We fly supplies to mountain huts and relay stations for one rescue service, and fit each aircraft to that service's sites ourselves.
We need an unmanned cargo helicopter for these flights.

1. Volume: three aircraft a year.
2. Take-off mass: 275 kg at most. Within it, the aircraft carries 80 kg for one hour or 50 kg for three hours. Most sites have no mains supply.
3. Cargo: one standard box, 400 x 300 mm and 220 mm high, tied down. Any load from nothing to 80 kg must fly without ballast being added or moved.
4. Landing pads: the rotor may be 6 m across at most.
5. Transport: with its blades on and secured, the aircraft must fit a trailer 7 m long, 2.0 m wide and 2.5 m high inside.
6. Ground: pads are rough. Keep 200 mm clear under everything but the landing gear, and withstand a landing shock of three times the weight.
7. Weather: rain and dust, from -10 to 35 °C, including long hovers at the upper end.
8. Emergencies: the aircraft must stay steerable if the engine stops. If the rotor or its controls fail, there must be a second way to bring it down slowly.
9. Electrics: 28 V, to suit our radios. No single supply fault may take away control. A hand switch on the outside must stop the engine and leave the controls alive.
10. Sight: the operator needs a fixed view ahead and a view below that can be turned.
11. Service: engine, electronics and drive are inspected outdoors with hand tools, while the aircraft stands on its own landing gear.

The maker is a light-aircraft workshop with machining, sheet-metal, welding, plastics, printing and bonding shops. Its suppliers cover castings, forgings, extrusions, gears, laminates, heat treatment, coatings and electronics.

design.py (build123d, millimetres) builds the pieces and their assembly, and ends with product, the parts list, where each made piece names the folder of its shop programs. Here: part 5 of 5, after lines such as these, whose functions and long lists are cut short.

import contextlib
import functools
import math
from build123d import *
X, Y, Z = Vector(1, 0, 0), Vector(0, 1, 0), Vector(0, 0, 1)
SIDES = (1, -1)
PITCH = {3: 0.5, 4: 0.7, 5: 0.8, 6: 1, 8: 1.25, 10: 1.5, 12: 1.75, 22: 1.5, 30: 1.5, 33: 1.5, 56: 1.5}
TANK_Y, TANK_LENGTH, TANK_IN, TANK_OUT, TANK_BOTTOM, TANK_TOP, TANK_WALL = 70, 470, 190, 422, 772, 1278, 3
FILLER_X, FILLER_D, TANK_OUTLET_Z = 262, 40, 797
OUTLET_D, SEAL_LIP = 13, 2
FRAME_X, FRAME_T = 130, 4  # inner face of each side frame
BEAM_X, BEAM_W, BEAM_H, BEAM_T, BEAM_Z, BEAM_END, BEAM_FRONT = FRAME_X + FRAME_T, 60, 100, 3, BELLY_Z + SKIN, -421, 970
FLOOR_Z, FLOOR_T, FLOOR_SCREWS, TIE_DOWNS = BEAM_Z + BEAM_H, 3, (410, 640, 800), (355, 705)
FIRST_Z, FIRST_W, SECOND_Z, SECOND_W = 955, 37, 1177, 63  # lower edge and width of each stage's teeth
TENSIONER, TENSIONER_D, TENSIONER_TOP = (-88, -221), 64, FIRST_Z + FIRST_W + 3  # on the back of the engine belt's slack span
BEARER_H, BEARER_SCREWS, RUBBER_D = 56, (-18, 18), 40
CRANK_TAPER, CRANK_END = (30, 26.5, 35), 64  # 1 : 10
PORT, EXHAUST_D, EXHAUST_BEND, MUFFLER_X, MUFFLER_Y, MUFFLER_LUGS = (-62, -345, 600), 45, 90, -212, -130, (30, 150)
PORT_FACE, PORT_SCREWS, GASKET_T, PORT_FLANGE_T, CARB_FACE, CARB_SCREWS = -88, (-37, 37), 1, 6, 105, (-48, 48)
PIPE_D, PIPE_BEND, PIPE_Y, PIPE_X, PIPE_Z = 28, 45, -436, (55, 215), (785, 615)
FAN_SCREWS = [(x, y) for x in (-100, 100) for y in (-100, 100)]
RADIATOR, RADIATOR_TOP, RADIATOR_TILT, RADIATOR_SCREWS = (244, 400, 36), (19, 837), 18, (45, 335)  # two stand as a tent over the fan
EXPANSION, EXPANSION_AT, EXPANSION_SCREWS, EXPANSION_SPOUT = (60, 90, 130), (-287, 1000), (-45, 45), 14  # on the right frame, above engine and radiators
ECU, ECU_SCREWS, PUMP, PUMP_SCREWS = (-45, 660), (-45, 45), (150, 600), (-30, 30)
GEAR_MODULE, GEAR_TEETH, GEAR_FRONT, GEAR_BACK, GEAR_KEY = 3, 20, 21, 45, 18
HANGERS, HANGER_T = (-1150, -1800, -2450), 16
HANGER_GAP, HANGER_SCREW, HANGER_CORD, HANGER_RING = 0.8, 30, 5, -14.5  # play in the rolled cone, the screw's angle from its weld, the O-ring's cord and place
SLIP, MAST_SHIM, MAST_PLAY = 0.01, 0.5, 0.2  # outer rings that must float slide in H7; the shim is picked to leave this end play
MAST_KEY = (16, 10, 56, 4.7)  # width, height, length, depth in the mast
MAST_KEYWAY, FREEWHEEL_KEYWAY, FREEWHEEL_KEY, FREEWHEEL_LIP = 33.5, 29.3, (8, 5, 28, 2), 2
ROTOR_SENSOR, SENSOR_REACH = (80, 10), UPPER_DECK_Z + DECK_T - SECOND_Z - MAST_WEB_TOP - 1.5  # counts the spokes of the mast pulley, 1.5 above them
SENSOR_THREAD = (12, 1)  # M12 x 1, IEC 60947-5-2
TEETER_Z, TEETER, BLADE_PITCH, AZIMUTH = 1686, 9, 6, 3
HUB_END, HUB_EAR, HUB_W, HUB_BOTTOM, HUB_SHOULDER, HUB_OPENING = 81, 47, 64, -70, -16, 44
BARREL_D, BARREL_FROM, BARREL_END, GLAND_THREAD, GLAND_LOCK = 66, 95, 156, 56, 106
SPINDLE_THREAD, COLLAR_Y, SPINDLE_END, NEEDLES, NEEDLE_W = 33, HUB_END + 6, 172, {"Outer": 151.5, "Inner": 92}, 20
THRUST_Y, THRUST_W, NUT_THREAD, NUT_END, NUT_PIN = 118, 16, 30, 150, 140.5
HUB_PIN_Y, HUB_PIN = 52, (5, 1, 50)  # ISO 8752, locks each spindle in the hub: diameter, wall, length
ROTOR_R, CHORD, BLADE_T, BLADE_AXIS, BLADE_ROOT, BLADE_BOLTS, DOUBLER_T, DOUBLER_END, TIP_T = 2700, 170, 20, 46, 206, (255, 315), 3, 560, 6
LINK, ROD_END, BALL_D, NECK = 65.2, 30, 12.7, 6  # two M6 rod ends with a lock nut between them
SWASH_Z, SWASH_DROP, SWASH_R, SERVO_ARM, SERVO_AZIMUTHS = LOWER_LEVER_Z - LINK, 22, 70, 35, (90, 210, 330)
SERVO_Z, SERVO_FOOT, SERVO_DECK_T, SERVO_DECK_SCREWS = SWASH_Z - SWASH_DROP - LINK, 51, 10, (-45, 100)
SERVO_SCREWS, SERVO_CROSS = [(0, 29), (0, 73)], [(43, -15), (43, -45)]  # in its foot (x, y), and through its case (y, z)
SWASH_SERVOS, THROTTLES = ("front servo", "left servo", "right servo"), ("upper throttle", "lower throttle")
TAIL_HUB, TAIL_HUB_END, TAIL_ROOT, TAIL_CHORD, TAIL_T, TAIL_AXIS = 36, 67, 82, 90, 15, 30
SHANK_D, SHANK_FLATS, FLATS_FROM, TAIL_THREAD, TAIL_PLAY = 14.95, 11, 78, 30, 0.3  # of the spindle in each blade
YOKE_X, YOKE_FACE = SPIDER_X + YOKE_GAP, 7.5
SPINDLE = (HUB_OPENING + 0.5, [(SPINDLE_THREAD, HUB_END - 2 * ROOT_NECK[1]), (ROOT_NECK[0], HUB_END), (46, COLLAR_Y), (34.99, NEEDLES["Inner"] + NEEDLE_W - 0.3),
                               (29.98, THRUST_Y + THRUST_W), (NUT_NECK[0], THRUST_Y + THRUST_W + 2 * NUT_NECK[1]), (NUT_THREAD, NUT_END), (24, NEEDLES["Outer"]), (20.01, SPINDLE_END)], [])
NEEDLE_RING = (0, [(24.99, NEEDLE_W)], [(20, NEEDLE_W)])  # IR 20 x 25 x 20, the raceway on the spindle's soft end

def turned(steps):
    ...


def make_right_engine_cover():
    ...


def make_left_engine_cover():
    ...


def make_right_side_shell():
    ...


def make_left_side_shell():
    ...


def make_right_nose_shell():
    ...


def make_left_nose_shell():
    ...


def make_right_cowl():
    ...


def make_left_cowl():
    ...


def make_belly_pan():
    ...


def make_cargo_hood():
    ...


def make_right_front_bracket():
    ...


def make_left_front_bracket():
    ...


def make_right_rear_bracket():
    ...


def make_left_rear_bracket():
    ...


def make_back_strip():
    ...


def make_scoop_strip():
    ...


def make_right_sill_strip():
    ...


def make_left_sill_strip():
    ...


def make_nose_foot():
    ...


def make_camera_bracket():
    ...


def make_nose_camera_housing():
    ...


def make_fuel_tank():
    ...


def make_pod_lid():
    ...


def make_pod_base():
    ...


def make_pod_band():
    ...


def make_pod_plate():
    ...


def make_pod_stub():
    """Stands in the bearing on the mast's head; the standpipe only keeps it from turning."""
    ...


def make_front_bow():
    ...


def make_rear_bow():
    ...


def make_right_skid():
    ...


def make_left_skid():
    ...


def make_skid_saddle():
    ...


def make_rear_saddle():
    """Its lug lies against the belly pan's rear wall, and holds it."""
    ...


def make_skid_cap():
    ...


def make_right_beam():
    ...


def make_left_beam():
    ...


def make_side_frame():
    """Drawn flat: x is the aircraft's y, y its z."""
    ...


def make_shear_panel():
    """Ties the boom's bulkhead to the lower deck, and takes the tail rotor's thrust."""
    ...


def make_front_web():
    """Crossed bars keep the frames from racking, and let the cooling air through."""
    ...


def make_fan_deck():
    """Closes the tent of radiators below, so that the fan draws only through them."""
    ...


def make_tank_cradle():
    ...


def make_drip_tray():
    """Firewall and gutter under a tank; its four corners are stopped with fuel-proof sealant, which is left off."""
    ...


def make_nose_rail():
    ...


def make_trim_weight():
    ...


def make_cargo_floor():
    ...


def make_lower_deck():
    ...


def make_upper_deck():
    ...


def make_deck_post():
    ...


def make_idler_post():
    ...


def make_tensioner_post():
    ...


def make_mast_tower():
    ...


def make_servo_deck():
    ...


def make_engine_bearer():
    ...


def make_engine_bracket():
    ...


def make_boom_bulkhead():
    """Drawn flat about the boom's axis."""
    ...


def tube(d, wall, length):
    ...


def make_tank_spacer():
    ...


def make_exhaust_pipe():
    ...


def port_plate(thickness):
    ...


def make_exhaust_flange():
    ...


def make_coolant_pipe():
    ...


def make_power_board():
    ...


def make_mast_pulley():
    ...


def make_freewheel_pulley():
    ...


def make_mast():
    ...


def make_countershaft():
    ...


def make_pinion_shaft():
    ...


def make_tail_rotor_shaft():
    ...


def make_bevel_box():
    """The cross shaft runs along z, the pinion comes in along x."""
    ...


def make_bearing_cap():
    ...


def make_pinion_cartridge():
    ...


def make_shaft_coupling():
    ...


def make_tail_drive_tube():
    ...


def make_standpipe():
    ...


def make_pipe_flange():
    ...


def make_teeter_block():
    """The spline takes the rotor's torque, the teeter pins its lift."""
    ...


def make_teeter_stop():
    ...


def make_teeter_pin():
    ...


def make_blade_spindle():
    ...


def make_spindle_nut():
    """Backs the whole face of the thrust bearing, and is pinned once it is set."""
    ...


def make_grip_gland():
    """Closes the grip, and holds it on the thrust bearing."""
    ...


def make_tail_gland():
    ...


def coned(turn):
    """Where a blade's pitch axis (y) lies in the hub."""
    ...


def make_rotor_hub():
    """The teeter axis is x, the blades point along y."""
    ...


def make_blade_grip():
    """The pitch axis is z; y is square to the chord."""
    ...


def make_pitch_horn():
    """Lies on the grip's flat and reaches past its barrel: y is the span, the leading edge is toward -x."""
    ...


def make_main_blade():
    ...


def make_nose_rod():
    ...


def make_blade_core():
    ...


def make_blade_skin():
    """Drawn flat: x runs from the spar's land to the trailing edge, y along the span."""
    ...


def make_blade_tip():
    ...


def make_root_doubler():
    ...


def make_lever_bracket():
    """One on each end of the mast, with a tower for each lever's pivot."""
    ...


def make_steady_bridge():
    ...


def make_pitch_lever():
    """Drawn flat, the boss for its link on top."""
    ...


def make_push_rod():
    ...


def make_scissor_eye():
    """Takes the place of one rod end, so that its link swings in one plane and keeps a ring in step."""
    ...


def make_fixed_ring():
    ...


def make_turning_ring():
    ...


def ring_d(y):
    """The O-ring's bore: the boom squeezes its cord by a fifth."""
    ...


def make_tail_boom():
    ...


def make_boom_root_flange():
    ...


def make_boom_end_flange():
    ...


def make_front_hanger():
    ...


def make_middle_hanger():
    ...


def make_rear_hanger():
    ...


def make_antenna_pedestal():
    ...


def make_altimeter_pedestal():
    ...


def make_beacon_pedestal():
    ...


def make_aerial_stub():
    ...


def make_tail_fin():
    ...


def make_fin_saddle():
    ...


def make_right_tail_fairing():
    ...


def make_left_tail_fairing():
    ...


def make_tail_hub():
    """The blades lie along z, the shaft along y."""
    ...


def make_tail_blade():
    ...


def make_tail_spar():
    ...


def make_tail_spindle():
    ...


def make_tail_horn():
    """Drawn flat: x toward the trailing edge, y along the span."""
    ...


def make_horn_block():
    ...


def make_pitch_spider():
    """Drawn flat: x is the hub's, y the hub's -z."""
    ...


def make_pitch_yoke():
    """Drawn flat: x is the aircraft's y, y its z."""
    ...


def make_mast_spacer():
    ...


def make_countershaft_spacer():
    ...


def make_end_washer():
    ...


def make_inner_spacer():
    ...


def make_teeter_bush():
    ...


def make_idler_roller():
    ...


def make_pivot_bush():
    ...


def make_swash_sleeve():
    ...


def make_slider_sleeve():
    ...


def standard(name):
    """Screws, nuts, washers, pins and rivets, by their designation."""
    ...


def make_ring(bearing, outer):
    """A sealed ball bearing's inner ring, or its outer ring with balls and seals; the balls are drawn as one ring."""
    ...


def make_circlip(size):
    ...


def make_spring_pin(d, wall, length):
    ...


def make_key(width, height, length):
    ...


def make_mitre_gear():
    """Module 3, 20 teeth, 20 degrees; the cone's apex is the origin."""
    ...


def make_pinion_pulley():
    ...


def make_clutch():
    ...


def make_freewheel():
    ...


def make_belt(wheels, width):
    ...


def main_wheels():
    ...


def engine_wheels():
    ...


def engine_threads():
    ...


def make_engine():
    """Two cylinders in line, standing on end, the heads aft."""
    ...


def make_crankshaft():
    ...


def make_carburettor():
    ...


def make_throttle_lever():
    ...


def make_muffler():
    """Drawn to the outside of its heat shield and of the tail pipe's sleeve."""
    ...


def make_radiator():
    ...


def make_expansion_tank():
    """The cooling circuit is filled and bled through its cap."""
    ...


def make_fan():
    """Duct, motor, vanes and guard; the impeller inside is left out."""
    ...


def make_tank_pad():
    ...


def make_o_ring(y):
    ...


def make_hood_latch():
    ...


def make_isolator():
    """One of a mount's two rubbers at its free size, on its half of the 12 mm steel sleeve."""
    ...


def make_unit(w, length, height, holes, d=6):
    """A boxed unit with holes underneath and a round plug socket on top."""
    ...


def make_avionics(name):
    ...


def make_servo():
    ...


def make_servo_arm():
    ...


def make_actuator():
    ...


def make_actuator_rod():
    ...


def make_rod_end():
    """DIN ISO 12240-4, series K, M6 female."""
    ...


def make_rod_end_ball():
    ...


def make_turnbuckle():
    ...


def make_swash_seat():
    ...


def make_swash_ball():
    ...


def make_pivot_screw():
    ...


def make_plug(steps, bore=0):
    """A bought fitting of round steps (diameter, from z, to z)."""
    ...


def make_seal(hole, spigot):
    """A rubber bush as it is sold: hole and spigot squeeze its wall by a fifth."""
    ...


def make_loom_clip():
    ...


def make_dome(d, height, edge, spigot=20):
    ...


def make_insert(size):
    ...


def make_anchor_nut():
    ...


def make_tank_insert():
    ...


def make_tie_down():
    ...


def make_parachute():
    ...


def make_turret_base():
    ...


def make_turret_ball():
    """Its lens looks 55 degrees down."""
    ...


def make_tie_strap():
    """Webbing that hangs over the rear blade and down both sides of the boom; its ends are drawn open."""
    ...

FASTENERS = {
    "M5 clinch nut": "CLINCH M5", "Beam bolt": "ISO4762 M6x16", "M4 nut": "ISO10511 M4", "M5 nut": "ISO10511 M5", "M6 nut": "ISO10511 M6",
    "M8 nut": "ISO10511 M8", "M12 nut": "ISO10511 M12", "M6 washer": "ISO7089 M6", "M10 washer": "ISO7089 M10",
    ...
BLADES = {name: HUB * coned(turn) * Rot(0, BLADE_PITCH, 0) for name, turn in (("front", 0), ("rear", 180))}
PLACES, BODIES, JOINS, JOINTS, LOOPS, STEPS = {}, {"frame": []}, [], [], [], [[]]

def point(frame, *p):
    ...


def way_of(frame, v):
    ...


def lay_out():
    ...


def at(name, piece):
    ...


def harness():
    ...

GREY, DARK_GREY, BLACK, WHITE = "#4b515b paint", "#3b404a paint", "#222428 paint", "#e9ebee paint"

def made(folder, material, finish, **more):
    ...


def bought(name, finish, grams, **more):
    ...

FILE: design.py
def thread(d, start, way, length, male=False):
    return {"male": male, "d": d, "pitch": PITCH[d], "from": Vector(start), "to": Vector(start) + way * length}


def flight(rotor, front=0, left=0, right=0, tail=13, throttle=25, turret=0):
    return {"main rotor": rotor, "teeter": -TEETER, **dict(zip(SWASH_SERVOS, (front, left, right))), "tail servo": tail, "throttle": throttle, "turret": turret}


if __name__ == "__main__":
    lay_out()
    assembly = Compound(children=[
        *at("Right engine cover", make_right_engine_cover()),  # Right engine cover
        *at("Left engine cover", make_left_engine_cover()),  # Left engine cover
        *at("Right side shell", make_right_side_shell()),  # Right side shell
        *at("Left side shell", make_left_side_shell()),  # Left side shell
        *at("Right nose shell", make_right_nose_shell()),  # Right nose shell
        *at("Left nose shell", make_left_nose_shell()),  # Left nose shell
        *at("Right cowl", make_right_cowl()),  # Right cowl
        *at("Left cowl", make_left_cowl()),  # Left cowl
        *at("Belly pan", make_belly_pan()),  # Belly pan
        *at("Cargo hood", make_cargo_hood()),  # Cargo hood
        *at("Pod base", make_pod_base()),  # Pod base
        *at("Pod lid", make_pod_lid()),  # Pod lid
        *at("Fuel tank", make_fuel_tank()),  # Fuel tank
        *at("Pod band", make_pod_band()),  # Pod band
        *at("Right front bracket", make_right_front_bracket()),  # Right front bracket
        *at("Left front bracket", make_left_front_bracket()),  # Left front bracket
        *at("Right rear bracket", make_right_rear_bracket()),  # Right rear bracket
        *at("Left rear bracket", make_left_rear_bracket()),  # Left rear bracket
        *at("Back strip", make_back_strip()),  # Back strip
        *at("Scoop strip", make_scoop_strip()),  # Scoop strip
        *at("Right sill strip", make_right_sill_strip()),  # Right sill strip
        *at("Left sill strip", make_left_sill_strip()),  # Left sill strip
        *at("Nose foot", make_nose_foot()),  # Nose foot
        *at("Front hanger", make_front_hanger()),  # Front hanger
        *at("Middle hanger", make_middle_hanger()),  # Middle hanger
        *at("Rear hanger", make_rear_hanger()),  # Rear hanger
        *at("Camera bracket", make_camera_bracket()),  # Camera bracket
        *at("Nose camera housing", make_nose_camera_housing()),  # Nose camera housing
        *at("Antenna pedestal", make_antenna_pedestal()),  # Antenna pedestal
        *at("Altimeter pedestal", make_altimeter_pedestal()),  # Altimeter pedestal
        *at("Beacon pedestal", make_beacon_pedestal()),  # Beacon pedestal
        *at("Aerial stub", make_aerial_stub()),  # Aerial stub
        *at("Fin saddle", make_fin_saddle()),  # Fin saddle
        *at("Right tail fairing", make_right_tail_fairing()),  # Right tail fairing
        *at("Left tail fairing", make_left_tail_fairing()),  # Left tail fairing
        *at("Blade tip", make_blade_tip()),  # Blade tip
        *at("Front bow", make_front_bow()),  # Front bow
        *at("Rear bow", make_rear_bow()),  # Rear bow
        *at("Right skid", make_right_skid()),  # Right skid
        *at("Left skid", make_left_skid()),  # Left skid
        *at("Skid saddle", make_skid_saddle()),  # Skid saddle
        *at("Rear saddle", make_rear_saddle()),  # Rear saddle
        *at("Skid cap", make_skid_cap()),  # Skid cap
        *at("Tail boom", make_tail_boom()),  # Tail boom
        *at("Boom root flange", make_boom_root_flange()),  # Boom root flange
        *at("Boom end flange", make_boom_end_flange()),  # Boom end flange
        *at("Tail fin", make_tail_fin()),  # Tail fin
        *at("Right beam", make_right_beam()),  # Right beam
        *at("Left beam", make_left_beam()),  # Left beam
        *at("Side frame", make_side_frame()),  # Side frame
        *at("Shear panel", make_shear_panel()),  # Shear panel
        *at("Front web", make_front_web()),  # Front web
        *at("Fan deck", make_fan_deck()),  # Fan deck
        *at("Tank cradle", make_tank_cradle()),  # Tank cradle
        *at("Drip tray", make_drip_tray()),  # Drip tray
        *at("Nose rail", make_nose_rail()),  # Nose rail
        *at("Trim weight", make_trim_weight()),  # Trim weight
        *at("Boom bulkhead", make_boom_bulkhead()),  # Boom bulkhead
        *at("Engine bearer", make_engine_bearer()),  # Engine bearer
        *at("Cargo floor", make_cargo_floor()),  # Cargo floor
        *at("Servo deck", make_servo_deck()),  # Servo deck
        *at("Deck post", make_deck_post()),  # Deck post
        *at("Tank spacer", make_tank_spacer()),  # Tank spacer
        *at("Mast tower", make_mast_tower()),  # Mast tower
        *at("Bevel box", make_bevel_box()),  # Bevel box
        *at("Bearing cap", make_bearing_cap()),  # Bearing cap
        *at("Pinion cartridge", make_pinion_cartridge()),  # Pinion cartridge
        *at("Pipe flange", make_pipe_flange()),  # Pipe flange
        *at("Tail spar", make_tail_spar()),  # Tail spar
        *at("Tail drive tube", make_tail_drive_tube()),  # Tail drive tube
        *at("Idler post", make_idler_post()),  # Idler post
        *at("Tensioner post", make_tensioner_post()),  # Tensioner post
        *at("Idler roller", make_idler_roller()),  # Idler roller
        *at("Lower deck", make_lower_deck()),  # Lower deck
        *at("Upper deck", make_upper_deck()),  # Upper deck
        *at("Engine bracket", make_engine_bracket()),  # Engine bracket
        *at("Mast pulley", make_mast_pulley()),  # Mast pulley
        *at("Freewheel pulley", make_freewheel_pulley()),  # Freewheel pulley
        *at("Mast spacer", make_mast_spacer()),  # Mast spacer
        *at("Teeter block", make_teeter_block()),  # Teeter block
        *at("Rotor hub", make_rotor_hub()),  # Rotor hub
        *at("Blade grip", make_blade_grip()),  # Blade grip
        *at("Grip gland", make_grip_gland()),  # Grip gland
        *at("Pitch horn", make_pitch_horn()),  # Pitch horn
        *at("Lever bracket", make_lever_bracket()),  # Lever bracket
        *at("Steady bridge", make_steady_bridge()),  # Steady bridge
        *at("Pitch lever", make_pitch_lever()),  # Pitch lever
        *at("Scissor eye", make_scissor_eye()),  # Scissor eye
        *at("Fixed ring", make_fixed_ring()),  # Fixed ring
        *at("Turning ring", make_turning_ring()),  # Turning ring
        *at("Tail hub", make_tail_hub()),  # Tail hub
        *at("Horn block", make_horn_block()),  # Horn block
        *at("Pitch spider", make_pitch_spider()),  # Pitch spider
        *at("Pitch yoke", make_pitch_yoke()),  # Pitch yoke
        *at("Pod plate", make_pod_plate()),  # Pod plate
        *at("Mast", make_mast()),  # Mast
        *at("Countershaft", make_countershaft()),  # Countershaft
        *at("Pinion shaft", make_pinion_shaft()),  # Pinion shaft
        *at("Tail rotor shaft", make_tail_rotor_shaft()),  # Tail rotor shaft
        *at("Shaft coupling", make_shaft_coupling()),  # Shaft coupling
        *at("Teeter pin", make_teeter_pin()),  # Teeter pin
        *at("Tail spindle", make_tail_spindle()),  # Tail spindle
        *at("Countershaft spacer", make_countershaft_spacer()),  # Countershaft spacer
        *at("Inner spacer", make_inner_spacer()),  # Inner spacer
        *at("End washer", make_end_washer()),  # End washer
        *at("Spindle nut", make_spindle_nut()),  # Spindle nut
        *at("Pod stub", make_pod_stub()),  # Pod stub
        *at("Blade spindle", make_blade_spindle()),  # Blade spindle
        *at("Standpipe", make_standpipe()),  # Standpipe
        *at("Push rod", make_push_rod()),  # Push rod
        *at("Coolant pipe", make_coolant_pipe()),  # Coolant pipe
        *at("Exhaust pipe", make_exhaust_pipe()),  # Exhaust pipe
        *at("Exhaust flange", make_exhaust_flange()),  # Exhaust flange
        *at("Teeter bush", make_teeter_bush()),  # Teeter bush
        *at("Pivot bush", make_pivot_bush()),  # Pivot bush
        *at("Swash sleeve", make_swash_sleeve()),  # Swash sleeve
        *at("Slider sleeve", make_slider_sleeve()),  # Slider sleeve
        *at("Tail gland", make_tail_gland()),  # Tail gland
        *at("Teeter stop", make_teeter_stop()),  # Teeter stop
        *at("Main blade", make_main_blade()),  # Main blade
        *at("Blade skin", make_blade_skin()),  # Blade skin
        *at("Blade core", make_blade_core()),  # Blade core
        *at("Nose rod", make_nose_rod()),  # Nose rod
        *at("Tail blade", make_tail_blade()),  # Tail blade
        *at("Root doubler", make_root_doubler()),  # Root doubler
        *at("Tail horn", make_tail_horn()),  # Tail horn
        *at("Power board", make_power_board()),  # Power board
        *at("Engine", make_engine()),  # Engine
        *at("Crankshaft", make_crankshaft()),  # Crankshaft
        *at("Carburettor", make_carburettor()),  # Carburettor
        *at("Throttle lever", make_throttle_lever()),  # Throttle lever
        *at("Clutch", make_clutch()),  # Clutch
        *at("Muffler", make_muffler()),  # Muffler
        *at("Radiator", make_radiator()),  # Radiator
        *at("Expansion tank", make_expansion_tank()),  # Expansion tank
        *at("Fan", make_fan()),  # Fan
        *at("Isolator", make_isolator()),  # Isolator
        *at("Mount washer", tube(RUBBER_D, (RUBBER_D - 8.4) / 2, 2)),  # Mount washer
        *at("Engine controller", make_unit(70, 110, 32, [(0, u) for u in ECU_SCREWS], 6)),  # Engine controller
        *at("Fuel pump", make_unit(84, 40, 40, [(u, 0) for u in PUMP_SCREWS], 6)),  # Fuel pump
        *at("Tank insert", make_tank_insert()),  # Tank insert
        *at("Tank pad", make_tank_pad()),  # Tank pad
        *at("Outlet seal", make_seal(OUTLET_D, 9)),  # Outlet seal
        *at("Filler seal", make_seal(FILLER_D, 34)),  # Filler seal
        *at("Exhaust gasket", port_plate(GASKET_T)),  # Exhaust gasket
        *at("Tank outlet", make_plug([(9, -14, 22), (20, 0, 5)], 6)),  # Tank outlet
        *at("Filler cap", make_dome(58, 14, 5, 34)),  # Filler cap
        *at("Freewheel", make_freewheel()),  # Freewheel
        *at("Pinion pulley", make_pinion_pulley()),  # Pinion pulley
        *at("Main belt", make_belt(main_wheels(), SECOND_W - 1)),  # Main belt
        *at("Engine belt", make_belt(engine_wheels(), FIRST_W - 1)),  # Engine belt
        *at("Tensioner hub", make_plug([(30, -3, TENSIONER_TOP - FIRST_Z)], 10.5)),  # Tensioner hub
        *at("Tensioner roller", make_plug([(TENSIONER_D, -0.5, FIRST_W + 0.5)], 30.1)),  # Tensioner roller
        *at("Mitre gear", make_mitre_gear()),  # Mitre gear
        *at("Gear key", make_key(8, 7, GEAR_KEY)),  # Gear key
        *at("Pulley key", make_key(8, 7, 32)),  # Pulley key
        *at("Freewheel key", make_key(*FREEWHEEL_KEY[:3])),  # Freewheel key
        *at("Lock washer", tube(16.6, 2.95, 2)),  # Lock washer
        *at("Gear washer", tube(30, 12.35, 1.5)),  # Gear washer
        *at("Loom clip", make_loom_clip()),  # Loom clip
        *at("Shear pin", make_plug([(8, 0, 1.5), (4, -8, 0)])),  # Shear pin
        *at("Blade bolt", standard("ISO4017 M12x65")),  # Blade bolt
        *at("Mast key", make_key(*MAST_KEY[:3])),  # Mast key
        *at("Mast shim", tube(59, 4.4, MAST_SHIM)),  # Mast shim
        *at("Servo", make_servo()),  # Servo
        *at("Servo arm", make_servo_arm()),  # Servo arm
        *at("Tail actuator", make_actuator()),  # Tail actuator
        *at("Actuator rod", make_actuator_rod()),  # Actuator rod
        *at("M4 insert", make_insert(4)),  # M4 insert
        *at("M5 insert", make_insert(5)),  # M5 insert
        *at("Anchor nut", make_anchor_nut()),  # Anchor nut
        *at("Hood latch", make_hood_latch()),  # Hood latch
        *at("Bracket washer", tube(18, 5.8, 1.6)),  # Bracket washer
        *at("Grommet", make_plug([(14, 0, 1.5), (10, -3, 0)], 7)),  # Grommet
        *at("Front O-ring", make_o_ring(HANGERS[0])),  # Front O-ring
        *at("Middle O-ring", make_o_ring(HANGERS[1])),  # Middle O-ring
        *at("Rear O-ring", make_o_ring(HANGERS[2])),  # Rear O-ring
        *at("Switch nut", tube(30, 4, 5)),  # Switch nut
        *at("Tie strap", make_tie_strap()),  # Tie strap

        *at("Rod end", make_rod_end()),  # Rod end
        *at("Rod end ball", make_rod_end_ball()),  # Rod end ball
        *at("Left rod end", make_rod_end()),  # Left rod end
        *at("Left rod end ball", make_rod_end_ball()),  # Left rod end ball
        *at("Turnbuckle", make_turnbuckle()),  # Turnbuckle
        *at("Left lock nut", standard(FASTENERS["Lock nut"])),  # Left lock nut
        *at("Pivot screw", make_pivot_screw()),  # Pivot screw
        *at("Swash seat", make_swash_seat()),  # Swash seat
        *at("Swash ball", make_swash_ball()),  # Swash ball
        *at("Inner needle bearing", tube(42, 3.5, NEEDLE_W)),  # Inner needle bearing
        *at("Outer needle bearing", tube(32, 3.5, NEEDLE_W)),  # Outer needle bearing
        *at("Needle inner ring", turned(NEEDLE_RING)),  # Needle inner ring
        *at("Thrust bearing", tube(52, 11, THRUST_W)),  # Thrust bearing
        *at("Grip seal", tube(42, 3.9, 4)),  # Grip seal
        *at("Tail thrust bearing", tube(28, 6.5, 9)),  # Tail thrust bearing
        *at("Circlip 25", make_circlip(25)),  # Circlip 25
        *at("Circlip 50", make_circlip(50)),  # Circlip 50
        *at("Circlip 37", make_circlip(37)),  # Circlip 37
        *at("Circlip 52", make_circlip(52)),  # Circlip 52
        *at("Circlip 80", make_circlip(80)),  # Circlip 80
        *at("Rotor sensor", make_plug([(12, -SENSOR_REACH, 22), (17, 0, 5)])),  # Rotor sensor
        *at("Cargo eye", make_tie_down()),  # Cargo eye
        *at("Stop switch", make_plug([(22, -40, 0), (29, 0, 4), (24, 4, 14)])),  # Stop switch
        *at("Master switch", make_plug([(22, -40, 0), (29, 0, 4), (16, 4, 12)])),  # Master switch
        *at("Satellite antenna", make_dome(54, 17, 4)),  # Satellite antenna
        *at("Altimeter", make_dome(74, 12, 4)),  # Altimeter
        *at("Beacon", make_dome(44, 24, 19)),  # Beacon
        *at("Whip aerial", make_plug([(12, -8, 0), (10, 0, 6), (8, 6, 54)])),  # Whip aerial
        *at("Nose camera", make_plug([(20, 0, 42)])),  # Nose camera
        *at("Camera plug", tube(11, 4, 45)),  # Camera plug
        *at("Turret base", make_turret_base()),  # Turret base
        *at("Turret ball", make_turret_ball()),  # Turret ball
        *at("Parachute", make_parachute()),  # Parachute
        *at("Main battery", make_avionics("Main battery")),  # Main battery
        *at("Backup battery", make_avionics("Backup battery")),  # Backup battery
        *at("Flight computer", make_avionics("Flight computer")),  # Flight computer
        *at("Data radio", make_avionics("Data radio")),  # Data radio
        *at("Inertial unit", make_avionics("Inertial unit")),  # Inertial unit
        *at("Regulator", make_avionics("Regulator")),  # Regulator
        *at("Bearing 6005 inner ring", make_ring("6005", False)),  # Bearing 6005 inner ring
        *at("Bearing 6005 outer ring", make_ring("6005", True)),  # Bearing 6005 outer ring
        *at("Bearing 6010 inner ring", make_ring("6010", False)),  # Bearing 6010 inner ring
        *at("Bearing 6010 outer ring", make_ring("6010", True)),  # Bearing 6010 outer ring
        *at("Bearing 3205 inner ring", make_ring("3205", False)),  # Bearing 3205 inner ring
        *at("Bearing 3205 outer ring", make_ring("3205", True)),  # Bearing 3205 outer ring
        *at("Bearing 6205 inner ring", make_ring("6205", False)),  # Bearing 6205 inner ring
        *at("Bearing 6205 outer ring", make_ring("6205", True)),  # Bearing 6205 outer ring
        *at("Bearing 6804 inner ring", make_ring("6804", False)),  # Bearing 6804 inner ring
        *at("Bearing 6804 outer ring", make_ring("6804", True)),  # Bearing 6804 outer ring
        *at("Bearing 6805 inner ring", make_ring("6805", False)),  # Bearing 6805 inner ring
        *at("Bearing 6805 outer ring", make_ring("6805", True)),  # Bearing 6805 outer ring
        *at("M5 clinch nut", standard(FASTENERS["M5 clinch nut"])),  # M5 clinch nut
        *at("Beam bolt", standard(FASTENERS["Beam bolt"])),  # Beam bolt
        *at("M4 nut", standard(FASTENERS["M4 nut"])),  # M4 nut
        *at("M5 nut", standard(FASTENERS["M5 nut"])),  # M5 nut
        *at("M6 nut", standard(FASTENERS["M6 nut"])),  # M6 nut
        *at("M8 nut", standard(FASTENERS["M8 nut"])),  # M8 nut
        *at("M12 nut", standard(FASTENERS["M12 nut"])),  # M12 nut
        *at("M6 washer", standard(FASTENERS["M6 washer"])),  # M6 washer
        *at("M10 washer", standard(FASTENERS["M10 washer"])),  # M10 washer
        *at("Floor clinch nut", standard(FASTENERS["Floor clinch nut"])),  # Floor clinch nut
        *at("Frame screw", standard(FASTENERS["Frame screw"])),  # Frame screw
        *at("Unit screw", standard(FASTENERS["Unit screw"])),  # Unit screw
        *at("Servo bolt", standard(FASTENERS["Servo bolt"])),  # Servo bolt
        *at("Servo screw", standard(FASTENERS["Servo screw"])),  # Servo screw
        *at("Tank screw", standard(FASTENERS["Tank screw"])),  # Tank screw
        *at("Engine bolt", standard(FASTENERS["Engine bolt"])),  # Engine bolt
        *at("Mount bolt", standard(FASTENERS["Mount bolt"])),  # Mount bolt
        *at("Set screw", standard(FASTENERS["Set screw"])),  # Set screw
        *at("Link stud", standard(FASTENERS["Link stud"])),  # Link stud
        *at("Link nut", standard(FASTENERS["Link nut"])),  # Link nut
        *at("Rod end screw", standard(FASTENERS["Rod end screw"])),  # Rod end screw
        *at("Cap screw", standard(FASTENERS["Cap screw"])),  # Cap screw
        *at("Drive pin", standard(FASTENERS["Drive pin"])),  # Drive pin
        *at("Shaft screw", standard(FASTENERS["Shaft screw"])),  # Shaft screw
        *at("Deck screw", standard(FASTENERS["Deck screw"])),  # Deck screw
        *at("Post screw", standard(FASTENERS["Post screw"])),  # Post screw
        *at("Tower screw", standard(FASTENERS["Tower screw"])),  # Tower screw
        *at("Bracket screw", standard(FASTENERS["Bracket screw"])),  # Bracket screw
        *at("Coupling bolt", standard(FASTENERS["Coupling bolt"])),  # Coupling bolt
        *at("Boom screw", standard(FASTENERS["Boom screw"])),  # Boom screw
        *at("Gearbox screw", standard(FASTENERS["Gearbox screw"])),  # Gearbox screw
        *at("Fairing screw", standard(FASTENERS["Fairing screw"])),  # Fairing screw
        *at("Tail hub bolt", standard(FASTENERS["Tail hub bolt"])),  # Tail hub bolt
        *at("Blade rivet", standard(FASTENERS["Blade rivet"])),  # Blade rivet
        *at("Horn block screw", standard(FASTENERS["Horn block screw"])),  # Horn block screw
        *at("Tail blade screw", standard(FASTENERS["Tail blade screw"])),  # Tail blade screw
        *at("Fin screw", standard(FASTENERS["Fin screw"])),  # Fin screw
        *at("Board standoff", standard(FASTENERS["Board standoff"])),  # Board standoff
        *at("Board screw", standard(FASTENERS["Board screw"])),  # Board screw
        *at("Avionics screw", standard(FASTENERS["Avionics screw"])),  # Avionics screw
        *at("Hanger screw", standard(FASTENERS["Hanger screw"])),  # Hanger screw
        *at("Pod screw", standard(FASTENERS["Pod screw"])),  # Pod screw
        *at("Grease plug", standard(FASTENERS["Grease plug"])),  # Grease plug
        *at("Gear screw", standard(FASTENERS["Gear screw"])),  # Gear screw
        *at("Floor screw", standard(FASTENERS["Floor screw"])),  # Floor screw
        *at("Belly screw", standard(FASTENERS["Belly screw"])),  # Belly screw
        *at("Cowl bracket screw", standard(FASTENERS["Cowl bracket screw"])),  # Cowl bracket screw
        *at("Panel screw", standard(FASTENERS["Panel screw"])),  # Panel screw
        *at("Hood screw", standard(FASTENERS["Hood screw"])),  # Hood screw
        *at("Clamp bolt", standard(FASTENERS["Clamp bolt"])),  # Clamp bolt
        *at("Carburettor screw", standard(FASTENERS["Carburettor screw"])),  # Carburettor screw
        *at("Exhaust screw", standard(FASTENERS["Exhaust screw"])),  # Exhaust screw
        *at("Actuator screw", standard(FASTENERS["Actuator screw"])),  # Actuator screw
        *at("Camera bracket screw", standard(FASTENERS["Camera bracket screw"])),  # Camera bracket screw
        *at("Turret screw", standard(FASTENERS["Turret screw"])),  # Turret screw
        *at("Horn screw", standard(FASTENERS["Horn screw"])),  # Horn screw
        *at("Pin screw", standard(FASTENERS["Pin screw"])),  # Pin screw
        *at("Stop screw", standard(FASTENERS["Stop screw"])),  # Stop screw
        *at("Bridge screw", standard(FASTENERS["Bridge screw"])),  # Bridge screw
        *at("Dog screw", standard(FASTENERS["Dog screw"])),  # Dog screw
        *at("Clutch bolt", standard(FASTENERS["Clutch bolt"])),  # Clutch bolt
        *at("Tensioner bolt", standard(FASTENERS["Tensioner bolt"])),  # Tensioner bolt
        *at("Nut pin", standard(FASTENERS["Nut pin"])),  # Nut pin
        *at("Hub pin", make_spring_pin(*HUB_PIN)),  # Hub pin
        *at("Lock nut", standard(FASTENERS["Lock nut"])),  # Lock nut
        *at("M6 clinch nut", standard(FASTENERS["M6 clinch nut"])),  # M6 clinch nut
        *at("Web screw", standard(FASTENERS["Web screw"])),  # Web screw
        *at("Tray screw", standard(FASTENERS["Tray screw"])),  # Tray screw
        *at("Trim screw", standard(FASTENERS["Trim screw"])),  # Trim screw
        *at("Lug screw", standard(FASTENERS["Lug screw"])),  # Lug screw
    ])

    product = {
        "name": "Unmanned cargo helicopter",
        "yearly": 3,
        "pieces": {
            "Right engine cover": made("right_engine_cover", "PC-ABS", GREY),
            "Left engine cover": made("left_engine_cover", "PC-ABS", GREY),
            "Right side shell": made("right_side_shell", "PC-ABS", GREY),
            "Left side shell": made("left_side_shell", "PC-ABS", GREY),
            "Right nose shell": made("right_nose_shell", "PC-ABS", GREY),
            "Left nose shell": made("left_nose_shell", "PC-ABS", GREY),
            "Right cowl": made("right_cowl", "PC-ABS", GREY),
            "Left cowl": made("left_cowl", "PC-ABS", GREY),
            "Belly pan": made("belly_pan", "PC-ABS", GREY),
            "Cargo hood": made("cargo_hood", "PC-ABS", GREY),
            "Pod base": made("pod_base", "PC-ABS", DARK_GREY),
            "Pod lid": made("pod_lid", "PC-ABS", DARK_GREY),
            "Fuel tank": made("fuel_tank", "HDPE", "#4b515b plastic"),
            "Pod band": made("pod_band", "aluminium 5052-H32", "aluminium"),
            "Right front bracket": made("right_front_bracket", "PA12", "dark grey plastic"),
            "Left front bracket": made("left_front_bracket", "PA12", "dark grey plastic"),
            "Right rear bracket": made("right_rear_bracket", "PA12", "dark grey plastic"),
            "Left rear bracket": made("left_rear_bracket", "PA12", "dark grey plastic"),
            "Back strip": made("back_strip", "PA12", "dark grey plastic"),
            "Scoop strip": made("scoop_strip", "PA12", "dark grey plastic"),
            "Right sill strip": made("right_sill_strip", "PA12", "dark grey plastic"),
            "Left sill strip": made("left_sill_strip", "PA12", "dark grey plastic"),
            "Nose foot": made("nose_foot", "PA12", "dark grey plastic"),
            "Front hanger": made("front_hanger", "PA12", "dark grey plastic"),
            "Middle hanger": made("middle_hanger", "PA12", "dark grey plastic"),
            "Rear hanger": made("rear_hanger", "PA12", "dark grey plastic"),
            "Camera bracket": made("camera_bracket", "PA12", GREY),
            "Nose camera housing": made("nose_camera_housing", "PA12", GREY),
            "Antenna pedestal": made("antenna_pedestal", "PA12", GREY),
            "Altimeter pedestal": made("altimeter_pedestal", "PA12", GREY),
            "Beacon pedestal": made("beacon_pedestal", "PA12", GREY),
            "Aerial stub": made("aerial_stub", "PA12", GREY),
            "Fin saddle": made("fin_saddle", "PA12", GREY),
            "Right tail fairing": made("right_tail_fairing", "PA12", GREY),
            "Left tail fairing": made("left_tail_fairing", "PA12", GREY),
            "Blade tip": made("blade_tip", "PA12", WHITE),
            "Front bow": made("front_bow", "aluminium 6061-T6", GREY),
            "Rear bow": made("rear_bow", "aluminium 6061-T6", GREY),
            "Right skid": made("right_skid", "aluminium 6061-T6", GREY),
            "Left skid": made("left_skid", "aluminium 6061-T6", GREY),
            "Skid saddle": made("skid_saddle", "aluminium 6061-T6", GREY),
            "Rear saddle": made("rear_saddle", "aluminium 6061-T6", GREY),
            "Skid cap": made("skid_cap", "aluminium 6061-T6", GREY),
            "Tail boom": made("tail_boom", "aluminium 5052-H32", GREY),
            "Boom root flange": made("boom_root_flange", "aluminium 5052-H32", GREY),
            "Boom end flange": made("boom_end_flange", "aluminium 5052-H32", GREY),
            "Tail fin": made("tail_fin", "phenolic laminate", DARK_GREY),
            "Right beam": made("right_beam", "aluminium 6061-T6", BLACK),
            "Left beam": made("left_beam", "aluminium 6061-T6", BLACK),
            "Side frame": made("side_frame", "aluminium 6061-T6", BLACK),
            "Shear panel": made("shear_panel", "aluminium 6061-T6", BLACK),
            "Front web": made("front_web", "aluminium 5052-H32", BLACK),
            "Fan deck": made("fan_deck", "aluminium 5052-H32", BLACK),
            "Tank cradle": made("tank_cradle", "aluminium 6061-T6", "aluminium"),
            "Drip tray": made("drip_tray", "stainless steel 304", "stainless steel"),
            "Nose rail": made("nose_rail", "aluminium 6061-T6", "aluminium"),
            "Trim weight": made("trim_weight", "mild steel S235", "zinc steel"),
            "Boom bulkhead": made("boom_bulkhead", "aluminium 6061-T6", BLACK),
            "Engine bearer": made("engine_bearer", "aluminium 7075-T6", BLACK),
            "Cargo floor": made("cargo_floor", "aluminium 6061-T6", "aluminium"),
            "Servo deck": made("servo_deck", "aluminium 6061-T6", "aluminium"),
            "Deck post": made("deck_post", "aluminium 6061-T6", "aluminium"),
            "Tank spacer": made("tank_spacer", "aluminium 6061-T6", "aluminium"),
            "Mast tower": made("mast_tower", "aluminium 6061-T6", "aluminium"),
            "Bevel box": made("bevel_box", "aluminium 6061-T6", "aluminium"),
            "Bearing cap": made("bearing_cap", "aluminium 6061-T6", "aluminium"),
            "Pinion cartridge": made("pinion_cartridge", "aluminium 6061-T6", "aluminium"),
            "Pipe flange": made("pipe_flange", "aluminium 6061-T6", "aluminium"),
            "Tail spar": made("tail_spar", "aluminium 6061-T6", "aluminium"),
            "Tail drive tube": made("tail_drive_tube", "aluminium 6061-T6", "aluminium"),
            "Idler post": made("idler_post", "aluminium 6061-T6", "aluminium"),
            "Tensioner post": made("tensioner_post", "aluminium 6061-T6", "aluminium"),
            "Idler roller": made("idler_roller", "aluminium 6061-T6", "aluminium"),
            "Lower deck": made("lower_deck", "aluminium 7075-T6", "aluminium"),
            "Upper deck": made("upper_deck", "aluminium 7075-T6", "aluminium"),
            "Engine bracket": made("engine_bracket", "aluminium 7075-T6", "aluminium"),
            "Mast pulley": made("mast_pulley", "aluminium 7075-T6", "aluminium"),
            "Freewheel pulley": made("freewheel_pulley", "aluminium 7075-T6", "aluminium"),
            "Mast spacer": made("mast_spacer", "aluminium 7075-T6", "aluminium"),
            "Teeter block": made("teeter_block", "aluminium 7075-T6", "aluminium"),
            "Rotor hub": made("rotor_hub", "aluminium 7075-T6", "aluminium",
                              threads=[thread(SPINDLE_THREAD, point(coned(turn), 0, HUB_END, 0), way_of(coned(turn), -Y), HUB_END - HUB_OPENING) for turn in (0, 180)]),
            "Blade grip": made("blade_grip", "aluminium 7075-T6", "aluminium", threads=[thread(GLAND_THREAD, (0, 0, BARREL_FROM), Z, THRUST_Y - BARREL_FROM - 2.5)]),
            "Grip gland": made("grip_gland", "aluminium 7075-T6", "aluminium", threads=[thread(GLAND_THREAD, (0, 0, BARREL_FROM + 3), Z, THRUST_Y - BARREL_FROM - 6, True)]),
            "Pitch horn": made("pitch_horn", "aluminium 7075-T6", "aluminium"),
            "Lever bracket": made("lever_bracket", "aluminium 7075-T6", "aluminium"),
            "Steady bridge": made("steady_bridge", "aluminium 7075-T6", "aluminium"),
            "Pitch lever": made("pitch_lever", "aluminium 7075-T6", "aluminium"),
            "Scissor eye": made("scissor_eye", "aluminium 7075-T6", "aluminium"),
            "Fixed ring": made("fixed_ring", "aluminium 7075-T6", "aluminium"),
            "Turning ring": made("turning_ring", "aluminium 7075-T6", "aluminium"),
            "Tail hub": made("tail_hub", "aluminium 7075-T6", "aluminium", threads=[thread(TAIL_THREAD, (0, 0, s * TAIL_HUB_END), Z * -s, 14) for s in SIDES]),
            "Horn block": made("horn_block", "aluminium 7075-T6", "aluminium"),
            "Pitch spider": made("pitch_spider", "aluminium 7075-T6", "aluminium"),
            "Pitch yoke": made("pitch_yoke", "aluminium 7075-T6", "aluminium"),
            "Pod plate": made("pod_plate", "aluminium 7075-T6", "aluminium"),
            "Mast": made("mast", "alloy steel 42CrMo4", "#b79b55 zinc steel"),
            "Countershaft": made("countershaft", "alloy steel 42CrMo4", "zinc steel"),
            "Pinion shaft": made("pinion_shaft", "alloy steel 42CrMo4", "zinc steel"),
            "Tail rotor shaft": made("tail_rotor_shaft", "alloy steel 42CrMo4", "zinc steel"),
            "Shaft coupling": made("shaft_coupling", "alloy steel 42CrMo4", "zinc steel"),
            "Teeter pin": made("teeter_pin", "alloy steel 42CrMo4", "zinc steel"),
            "Tail spindle": made("tail_spindle", "alloy steel 42CrMo4", "zinc steel"),
            "Countershaft spacer": made("countershaft_spacer", "alloy steel 42CrMo4", "zinc steel"),
            "Inner spacer": made("inner_spacer", "alloy steel 42CrMo4", "zinc steel"),
            "End washer": made("end_washer", "alloy steel 42CrMo4", "zinc steel"),
            "Spindle nut": made("spindle_nut", "alloy steel 42CrMo4", "zinc steel", threads=[thread(NUT_THREAD, (0, 0, NUT_END), -Z, 13)]),
            "Pod stub": made("pod_stub", "alloy steel 42CrMo4", "zinc steel"),
            "Blade spindle": made("blade_spindle", "case-hardening steel 16MnCr5", "zinc steel",
                                  threads=[thread(SPINDLE_THREAD, (0, 0, SPINDLE[0]), Z, SPINDLE[1][0][1] - SPINDLE[0], True), thread(NUT_THREAD, (0, 0, NUT_END), -Z, 13, True)]),
            "Standpipe": made("standpipe", "stainless steel 304", "stainless steel"),
            "Push rod": made("push_rod", "stainless steel 304", "stainless steel"),
            "Coolant pipe": made("coolant_pipe", "stainless steel 304", "stainless steel"),
            "Exhaust pipe": made("exhaust_pipe", "stainless steel 304", "stainless steel"),
            "Exhaust flange": made("exhaust_flange", "stainless steel 304", "stainless steel"),
            "Teeter bush": made("teeter_bush", "phosphor bronze", "bronze"),
            "Pivot bush": made("pivot_bush", "phosphor bronze", "bronze"),
            "Swash sleeve": made("swash_sleeve", "phosphor bronze", "bronze"),
            "Slider sleeve": made("slider_sleeve", "phosphor bronze", "bronze"),
            "Tail gland": made("tail_gland", "phosphor bronze", "bronze", threads=[thread(TAIL_THREAD, (0, 0, 55), Z, 9, True)]),
            "Teeter stop": made("teeter_stop", "acetal (POM)", "black plastic"),
            "Main blade": made("main_blade", "aluminium 6063-T6", WHITE),
            "Blade skin": made("blade_skin", "aluminium 5052-H32", WHITE),
            "Blade core": made("blade_core", "foam", "dark grey plastic"),
            "Nose rod": made("nose_rod", "stainless steel 304", "stainless steel"),
            "Tail blade": made("tail_blade", "aluminium 6063-T6", "aluminium"),
            "Root doubler": made("root_doubler", "aluminium 7075-T6", DARK_GREY),
            "Tail horn": made("tail_horn", "aluminium 7075-T6", "#c2a35c aluminium"),
            "Power board": made("power_board", "FR4", "green plastic"),
            "Engine": bought("two-stroke petrol motor, twin, 580 cc 48 kW, liquid-cooled, with starter and 28 V 40 A generator", BLACK, 32000, threads=engine_threads()),
            "Crankshaft": bought("two-stroke petrol motor, twin, 580 cc 48 kW, liquid-cooled, with starter and 28 V 40 A generator", "steel", 690, threads=[thread(12, (0, 0, CRANK_END), -Z, 28)]),
            "Carburettor": bought("carburettor 36 mm with cone air filter and sprung throttle lever", "aluminium", 980),
            "Throttle lever": bought("carburettor 36 mm with cone air filter and sprung throttle lever", "zinc steel", 20),
            "Clutch": bought("centrifugal clutch 100 N m, engaging at 2200 rpm, taper bore 1 : 10, with pulley 8M 38 teeth", "steel", 3200),
            "Muffler": bought("tuned two-stroke muffler with sprung ball joint, insulated heat shield and sleeved tail pipe", "blackened steel", 4500, threads=[thread(6, (-BEAM_X - MUFFLER_X, y - MUFFLER_Y, 0), -X, 18) for y in MUFFLER_LUGS]),
            "Radiator": bought("aluminium radiator 400 x 244 x 36 with edge seals", BLACK, 1900, threads=[thread(6, (s * FRAME_X, u, 0), X * -s, 18) for u in RADIATOR_SCREWS for s in SIDES]),
            "Expansion tank": bought("coolant expansion tank 0.6 l with 1.2 bar pressure cap", "white plastic", 200, threads=[thread(6, (0, 0, u), X, 14) for u in EXPANSION_SCREWS]),
            "Fan": bought("ducted brushless fan 28 V 500 W, 0.75 m3/s at 400 Pa, with guard and thermostat", "black plastic", 1400, threads=[thread(5, (*p, 0), -Z, 10) for p in FAN_SCREWS]),
            "Isolator": bought("engine mount half 40 x 12, chloroprene 70 Shore on a 12 mm steel sleeve", "black rubber", 26, material="rubber CR"),
            "Mount washer": bought("snubbing washer 8.4 x 40 x 2", "zinc steel", 19),
            "Engine controller": bought("ignition and governor controller 28 V 2 A", BLACK, 450, threads=[thread(6, (0, u, 0), Z, 14) for u in ECU_SCREWS]),
            "Fuel pump": bought("fuel pump with filter and normally shut valve 28 V 1.5 A", "aluminium", 400, threads=[thread(6, (u, 0, 0), Z, 14) for u in PUMP_SCREWS]),
            "Tank insert": bought("closed-end rivet nut M8 with sealing flange", "stainless steel", 14, threads=[thread(8, (0, 0, 2), -Z, 18)]),
            "Tank pad": bought("pad of nitrile rubber 75 x 25 x 15", "black rubber", 34, material="rubber NBR"),
            "Outlet seal": bought("tank bush 13 x 9, nitrile rubber", "black rubber", 2, material="rubber NBR"),
            "Filler seal": bought("tank bush 40 x 34, nitrile rubber", "black rubber", 5, material="rubber NBR"),
            "Exhaust gasket": bought("exhaust port gasket, graphite on steel", "blackened steel", 10),
            "Tank outlet": bought("push-in tank outlet with strainer, 8 mm hose", "brass", 25),
            "Filler cap": bought("vented quarter-turn filler cap, 34 mm", GREY, 70),
            "Freewheel": bought("sprag freewheel with bearings 25 x 52 x 40, keyed inside and outside, 290 N m", "steel", 420),
            "Pinion pulley": bought("flanged timing pulley 8M 26 teeth for 62 mm, bore 25", "steel", 1300),
            "Main belt": bought("toothed belt 8M-1344-62, carbon cord", "black rubber", 400),
            "Engine belt": bought("toothed belt 8M-912-36, carbon cord", "black rubber", 150),
            "Tensioner hub": bought("timing belt tensioner 64 x 38 on a sprung eccentric, 250 N", "steel", 170),
            "Tensioner roller": bought("timing belt tensioner 64 x 38 on a sprung eccentric, 250 N", "steel", 280),
            "Mitre gear": bought("mitre gear module 3, 20 teeth, bore 25, hardened", "steel", 230),
            "Gear key": bought("parallel key DIN 6885 A 8 x 7 x 18", "steel", 7),
            "Pulley key": bought("parallel key DIN 6885 A 8 x 7 x 32", "steel", 13),
            "Freewheel key": bought("parallel key DIN 6885-3 A 8 x 5 x 28", "steel", 8),
            "Lock washer": bought("wedge lock washer pair M10, DIN 25201", "zinc steel", 2),
            "Gear washer": bought("penny washer 5.3 x 30 x 1.5", "zinc steel", 8),
            "Loom clip": bought("cushioned loom clip 37 x 40", "zinc steel", 18),
            "Shear pin": bought("nylon push rivet 4 x 8", "black plastic", 0.2),
            "Blade bolt": bought("close-tolerance hexagon bolt M12 x 65, class 10.9, plain for 48", "zinc steel", 72, threads=[thread(12, (0, 0, -48), -Z, 17, True)]),
            "Mast key": bought("parallel key DIN 6885 A 16 x 10 x 56", "steel", 66),
            "Mast shim": bought("shim ring 50 x 59, 0.5 or as picked", "steel", 3),
            "Servo": bought("brushless servo 28 V 16 N m with absolute position sensor and arm", BLACK, 420, threads=[thread(4, (x, y, -SERVO_FOOT), Z, 12) for x, y in SERVO_SCREWS]),
            "Servo arm": bought("brushless servo 28 V 16 N m with absolute position sensor and arm", "aluminium", 40, threads=[thread(6, (SERVO_ARM, NECK, 0), Y, 11)]),
            "Tail actuator": bought("linear servo actuator 28 V 400 N, 30 mm stroke, with position sensor", BLACK, 330),
            "Actuator rod": bought("linear servo actuator 28 V 400 N, 30 mm stroke, with position sensor", "chrome", 45, threads=[thread(6, (YOKE_X - 2, 0, 0), -X, 13, True)]),
            "M4 insert": bought("heat-set insert M4 x 7", "brass", 0.7, threads=[thread(4, (0, 0, 0), Z, 7)]),
            "M5 insert": bought("heat-set insert M5 x 9.5", "brass", 1, threads=[thread(5, (0, 0, 0), Z, 9.5)]),
            "Anchor nut": bought("bonded anchor nut M4", "stainless steel", 4, threads=[thread(4, (0, 0, 0), Z, 6)]),
            "Hood latch": bought("sprung slide latch 46 x 22 with a 6 mm bolt, for bonding", "black plastic", 18),
            "Bracket washer": bought("large washer ISO 7093 6.4 x 18 x 1.6", "stainless steel", 3),
            "Grommet": bought("cable grommet for a 10 mm hole", "black rubber", 1, material="rubber EPDM"),
            "Front O-ring": bought(f"O-ring {ring_d(HANGERS[0])} x {HANGER_CORD}, nitrile rubber", "black rubber", 12, material="rubber NBR"),
            "Middle O-ring": bought(f"O-ring {ring_d(HANGERS[1])} x {HANGER_CORD}, nitrile rubber", "black rubber", 10, material="rubber NBR"),
            "Rear O-ring": bought(f"O-ring {ring_d(HANGERS[2])} x {HANGER_CORD}, nitrile rubber", "black rubber", 8, material="rubber NBR"),
            "Switch nut": bought("panel nut M22 x 1.5", "black plastic", 2, threads=[thread(22, (0, 0, 0), Z, 5)]),
            "Tie strap": bought("blade tie-down strap, 90 mm webbing with hook-and-loop ends", "#d2282e fabric", 110, material="fabric"),
            "Rod end": bought("rod end M6 female with two spacer cones", "steel", 20, threads=[thread(6, (ROD_END, 0, 0), -X, 14)]),
            "Rod end ball": bought("rod end M6 female with two spacer cones", "chrome", 6),
            "Left rod end": bought("rod end M6 female, left-hand, with two spacer cones", "steel", 20, threads=[thread(6, (ROD_END, 0, 0), -X, 14)]),
            "Left rod end ball": bought("rod end M6 female, left-hand, with two spacer cones", "chrome", 6),
            "Turnbuckle": bought("turnbuckle stud M6 x 38, left and right", "zinc steel", 9, threads=[thread(6, (0, 0, 2 * s), Z * s, 17, True) for s in SIDES]),
            "Left lock nut": bought("thin nut M6, left-hand", "zinc steel", 1.5, threads=[thread(6, (0, 0, 0), Z, 3)]),
            "Pivot screw": bought("shoulder screw 8 x 12 with short thread M6 x 7.5", "steel", 11, threads=[thread(6, (0, 0, -12), -Z, 7.5, True)]),
            "Swash seat": bought("spherical plain bearing GEH20 C", "steel", 70),
            "Swash ball": bought("spherical plain bearing GEH20 C", "chrome", 80),
            "Inner needle bearing": bought("needle roller bearing HK3520", "steel", 44),
            "Outer needle bearing": bought("needle roller bearing HK2520", "steel", 33),
            "Needle inner ring": bought("hardened and ground inner ring IR 20 x 25 x 20", "steel", 28),
            "Thrust bearing": bought("cylindrical roller thrust bearing 81206", "steel", 130),
            "Grip seal": bought("sealing ring G 35 x 42 x 4, nitrile rubber", "black rubber", 4, material="rubber NBR"),
            "Tail thrust bearing": bought("thrust ball bearing 51102", "steel", 23),
            "Hub pin": bought("slotted spring pin ISO 8752 5 x 50", "zinc steel", 5, material="spring steel"),
            "Circlip 25": bought("circlip DIN 471 for 25 mm", "blackened steel", 2, material="spring steel", flexible=True),
            "Circlip 50": bought("circlip DIN 471 for 50 mm", "blackened steel", 10, material="spring steel", flexible=True),
            "Circlip 37": bought("circlip DIN 472 for 37 mm", "blackened steel", 5, material="spring steel", flexible=True),
            "Circlip 52": bought("circlip DIN 472 for 52 mm", "blackened steel", 8, material="spring steel", flexible=True),
            "Circlip 80": bought("circlip DIN 472 for 80 mm", "blackened steel", 22, material="spring steel", flexible=True),
            "Rotor sensor": bought("inductive sensor M12 x 1, 80 long, for all metals, 4 mm, 28 V, with lock nut", "stainless steel", 45,
                                   threads=[{**thread(SENSOR_THREAD[0], (0, 0, 0), -Z, SENSOR_REACH, True), "pitch": SENSOR_THREAD[1]}]),
            "Cargo eye": bought("eye bolt M8 x 20", "zinc steel", 55, threads=[thread(8, (0, 0, 0), -Z, 20, True)]),
            "Stop switch": bought("latching stop button 22 mm, two contacts 28 V 10 A", "red plastic", 30, threads=[thread(22, (0, 0, 0), -Z, 40, True)]),
            "Master switch": bought("two-pole key switch 22 mm, 28 V 32 A", "black plastic", 70, threads=[thread(22, (0, 0, 0), -Z, 40, True)]),
            "Satellite antenna": bought("satellite navigation antenna 5 V", DARK_GREY, 110),
            "Altimeter": bought("radar altimeter 28 V 2 W", DARK_GREY, 160),
            "Beacon": bought("LED beacon 28 V 6 W", "#9aa0a8 plastic", 60),
            "Whip aerial": bought("data link whip aerial", "white plastic", 25),
            "Nose camera": bought("forward camera 20 mm, 12 V", "black plastic", 40),
            "Camera plug": bought("keyed in-line plug and socket M8, 4 poles", "black plastic", 12),
            "Turret base": bought("camera turret 130 mm with pan motor and 90 degree lens set 55 degrees down, 28 V 15 W", DARK_GREY, 250, threads=[thread(4, (x, 0, 80), -Z, 11) for x in (-22, 22)]),
            "Turret ball": bought("camera turret 130 mm with pan motor and 90 degree lens set 55 degrees down, 28 V 15 W", "#7c848c paint", 900),
            "Parachute": bought("packed rescue parachute 300 kg with ejector, its own battery and trigger, and an arming pin", "white plastic", 6000),
            "Main battery": bought("LiFePO4 battery 25.6 V 12 Ah with protection board, thermistor and 80 A fuse", BLACK, 3400),
            "Backup battery": bought("LiFePO4 battery 25.6 V 12 Ah with protection board, thermistor and 80 A fuse", BLACK, 3400),
            "Flight computer": bought("flight computer with air data, backup receiver and current-limited outputs, 28 V 15 W", BLACK, 700),
            "Data radio": bought("data radio 28 V 20 W", BLACK, 300),
            "Inertial unit": bought("inertial unit 28 V 3 W", BLACK, 200),
            "Regulator": bought("rectifier and regulator 28 V 40 A with two isolated battery outputs and a fused fan output", BLACK, 600),
            "Bearing 6005 inner ring": {"bought": "BEARING 6005"},
            "Bearing 6005 outer ring": {"bought": "BEARING 6005"},
            "Bearing 6010 inner ring": bought("sealed ball bearing 6010-2RS", "steel", 100),
            "Bearing 6010 outer ring": bought("sealed ball bearing 6010-2RS", "steel", 160),
            "Bearing 3205 inner ring": bought("sealed double-row angular contact bearing 3205-2RS", "steel", 60),
            "Bearing 3205 outer ring": bought("sealed double-row angular contact bearing 3205-2RS", "steel", 120),
            "Bearing 6205 inner ring": {"bought": "BEARING 6205"},
            "Bearing 6205 outer ring": {"bought": "BEARING 6205"},
            "Bearing 6804 inner ring": {"bought": "BEARING 6804"},
            "Bearing 6804 outer ring": {"bought": "BEARING 6804"},
            "Bearing 6805 inner ring": {"bought": "BEARING 6805"},
            "Bearing 6805 outer ring": {"bought": "BEARING 6805"},
            **{name: {"bought": size} for name, size in FASTENERS.items()},
        },
        "bodies": BODIES,
        "joins": JOINS,
        "joints": JOINTS,
        "loops": LOOPS,
        "stops": [{"joint": "teeter", "at": s * 10 - TEETER, "between": ["Rotor hub-1", "Teeter stop-1"]} for s in SIDES],
        "couples": [
            {"follows": "countershaft", "drive": "main rotor", "between": ["Pinion pulley-1", "Mast pulley-1"], "belt": "Main belt-1"},
            {"follows": "idler", "drive": "countershaft", "between": ["Idler roller-1", "Pinion pulley-1"], "belt": "Main belt-1", "crossed": True},  # on the belt's back
            {"follows": "crankshaft", "drive": "countershaft", "between": ["Clutch-1", "Freewheel pulley-1"], "belt": "Engine belt-1"},
            {"follows": "tensioner", "drive": "countershaft", "between": ["Tensioner roller-1", "Freewheel pulley-1"], "belt": "Engine belt-1", "crossed": True},
            {"follows": "tail shaft", "drive": "countershaft", "ratio": 1, "between": ["Mitre gear-2", "Mitre gear-1"]},
            {"follows": "tail rotor", "drive": "tail shaft", "ratio": 1, "between": ["Mitre gear-3", "Mitre gear-4"]},
            *({"follows": name, "drive": "throttle", "ratio": 1, "cable": True} for name in THROTTLES),
        ],
        "drives": [
            {"joint": "main rotor", "by": ["Engine-1", "Crankshaft-1"], "rated": 700, "peak": 820, "speed": 3180},  # 75 N m at 6000 rpm through 11.3 : 1, less 3% in the belts
            *({"joint": name, "by": [f"Servo-{k}", f"Servo arm-{k}"], "rated": 16, "peak": 30, "speed": 150} for k, name in enumerate((*SWASH_SERVOS, "throttle"), 1)),
            {"joint": "tail servo", "by": ["Tail actuator-1", "Actuator rod-1"], "rated": 400, "peak": 700, "speed": 60},
            {"joint": "turret", "by": ["Turret base-1", "Turret ball-1"], "rated": 0.3, "peak": 0.8, "speed": 60},
        ],
        # With 15 kg of fuel the centre of gravity lies 85 mm behind the mast with the bay empty, and 75 mm before it with 80 kg: under 7 of the teeter's 10 degrees
        "tools": [{"on": "Cargo floor-1", "at": [0, sum(TIE_DOWNS) / 2, FLOOR_Z + FLOOR_T], "payload_kg": 80}],
        "carries": [{"on": ["Cargo floor-1"], "newtons": 785}],
        # Two 28 V rails, main and backup: each has a 12 Ah battery behind one pole of the master switch, and an output of the 40 A regulator.
        # The starter takes its 60 A straight from the main battery, on a 16 mm2 lead each way, behind that battery's 80 A fuse; the fan its 18 A from the regulator, behind a 25 A fuse.
        # Flight controls: each is fed from both rails through two diodes and a fuse of its own, and no relay: three swashplate servos (4 A peak each),
        #   throttle servo (1 A), tail actuator (3 A) and flight computer (2 A), each on a four-core lead with the CAN pair. The servos have their own
        #   drivers and position sensors; the computer feeds and reads inertial unit, radio, antenna and altimeter on current-limited outputs.
        # Accessories, on the main rail behind a 5 A fuse and a second lead to the computer: turret, nose camera and beacon (1 A).
        # Engine, on the main rail behind a 10 A fuse and the relay that the stop button holds in: the engine controller (6 A), which feeds ignition,
        #   starter solenoid and the fuel pump with its valve, and reads the rotor sensor. The stop button stops the engine and leaves the controls alive.
        #   For the hand-held radio stop the computer breaks the same relay's coil, through a core of the accessories' lead; a dead computer leaves it held in.
        # The parachute fires from its own battery and trigger, once its pin is drawn; the lead up the standpipe only carries the computer's signal.
        "cables": harness(),
        "balances": True,
        "tolerances": {"together": [["Rotor hub", "Blade spindle"], ["Spindle nut", "Blade spindle"], ["Pod lid", "Pod band"]]},  # their pin holes are matched at assembly
        "order": STEPS[0],
        "show": [
            {"move": {"strap": 1250}, "seconds": 0.4},
            {"move": flight(0, 18, 18, 18, 24, -20), "seconds": 0.8},  # rotor level, pitch flat, idling
            {"move": flight(360, 18, 18, 18, 24), "seconds": 1.4, "steady": True},  # run-up
            {"move": flight(900, -18, -18, -18, 2), "seconds": 1.3, "steady": True},  # lift, with tail thrust against the torque
            {"move": flight(1440, -8, -20, 6, 8, turret=60), "seconds": 1.3, "steady": True},  # cyclic
            {"move": flight(1980, 12, -8, -8, 20, turret=-60), "seconds": 1.3, "steady": True},  # the other cyclic, and yaw
        ],
        "spec": {
            "grams": 180000,
            "volts": 28,
            "loads": [  # at 531 rpm: each blade's outward pull, and the engine's peak torque
                *({"on": f"Main blade-{k}", "newtons": 31000, "way": way_of(blade, Y), "at": point(blade, 0, ROTOR_R / 2, 0)} for k, blade in enumerate(BLADES.values(), 1)),
                {"joint": "main rotor", "newton_metres": 820},
            ],
            "flows": [
                {"of": "petrol", "bar": 0, "in": [FILLER_X, TANK_Y, TANK_TOP - 15], "out": [TANK_IN - 20, TANK_Y, TANK_OUTLET_Z], "bore": 5},
                {"of": "water", "bar": 1.2, "in": [PIPE_X[0] + 5, PIPE_Y, PIPE_Z[0]], "out": [PIPE_X[0] + 5, PIPE_Y, PIPE_Z[1]], "bore": 22},
            ],
        },
    }
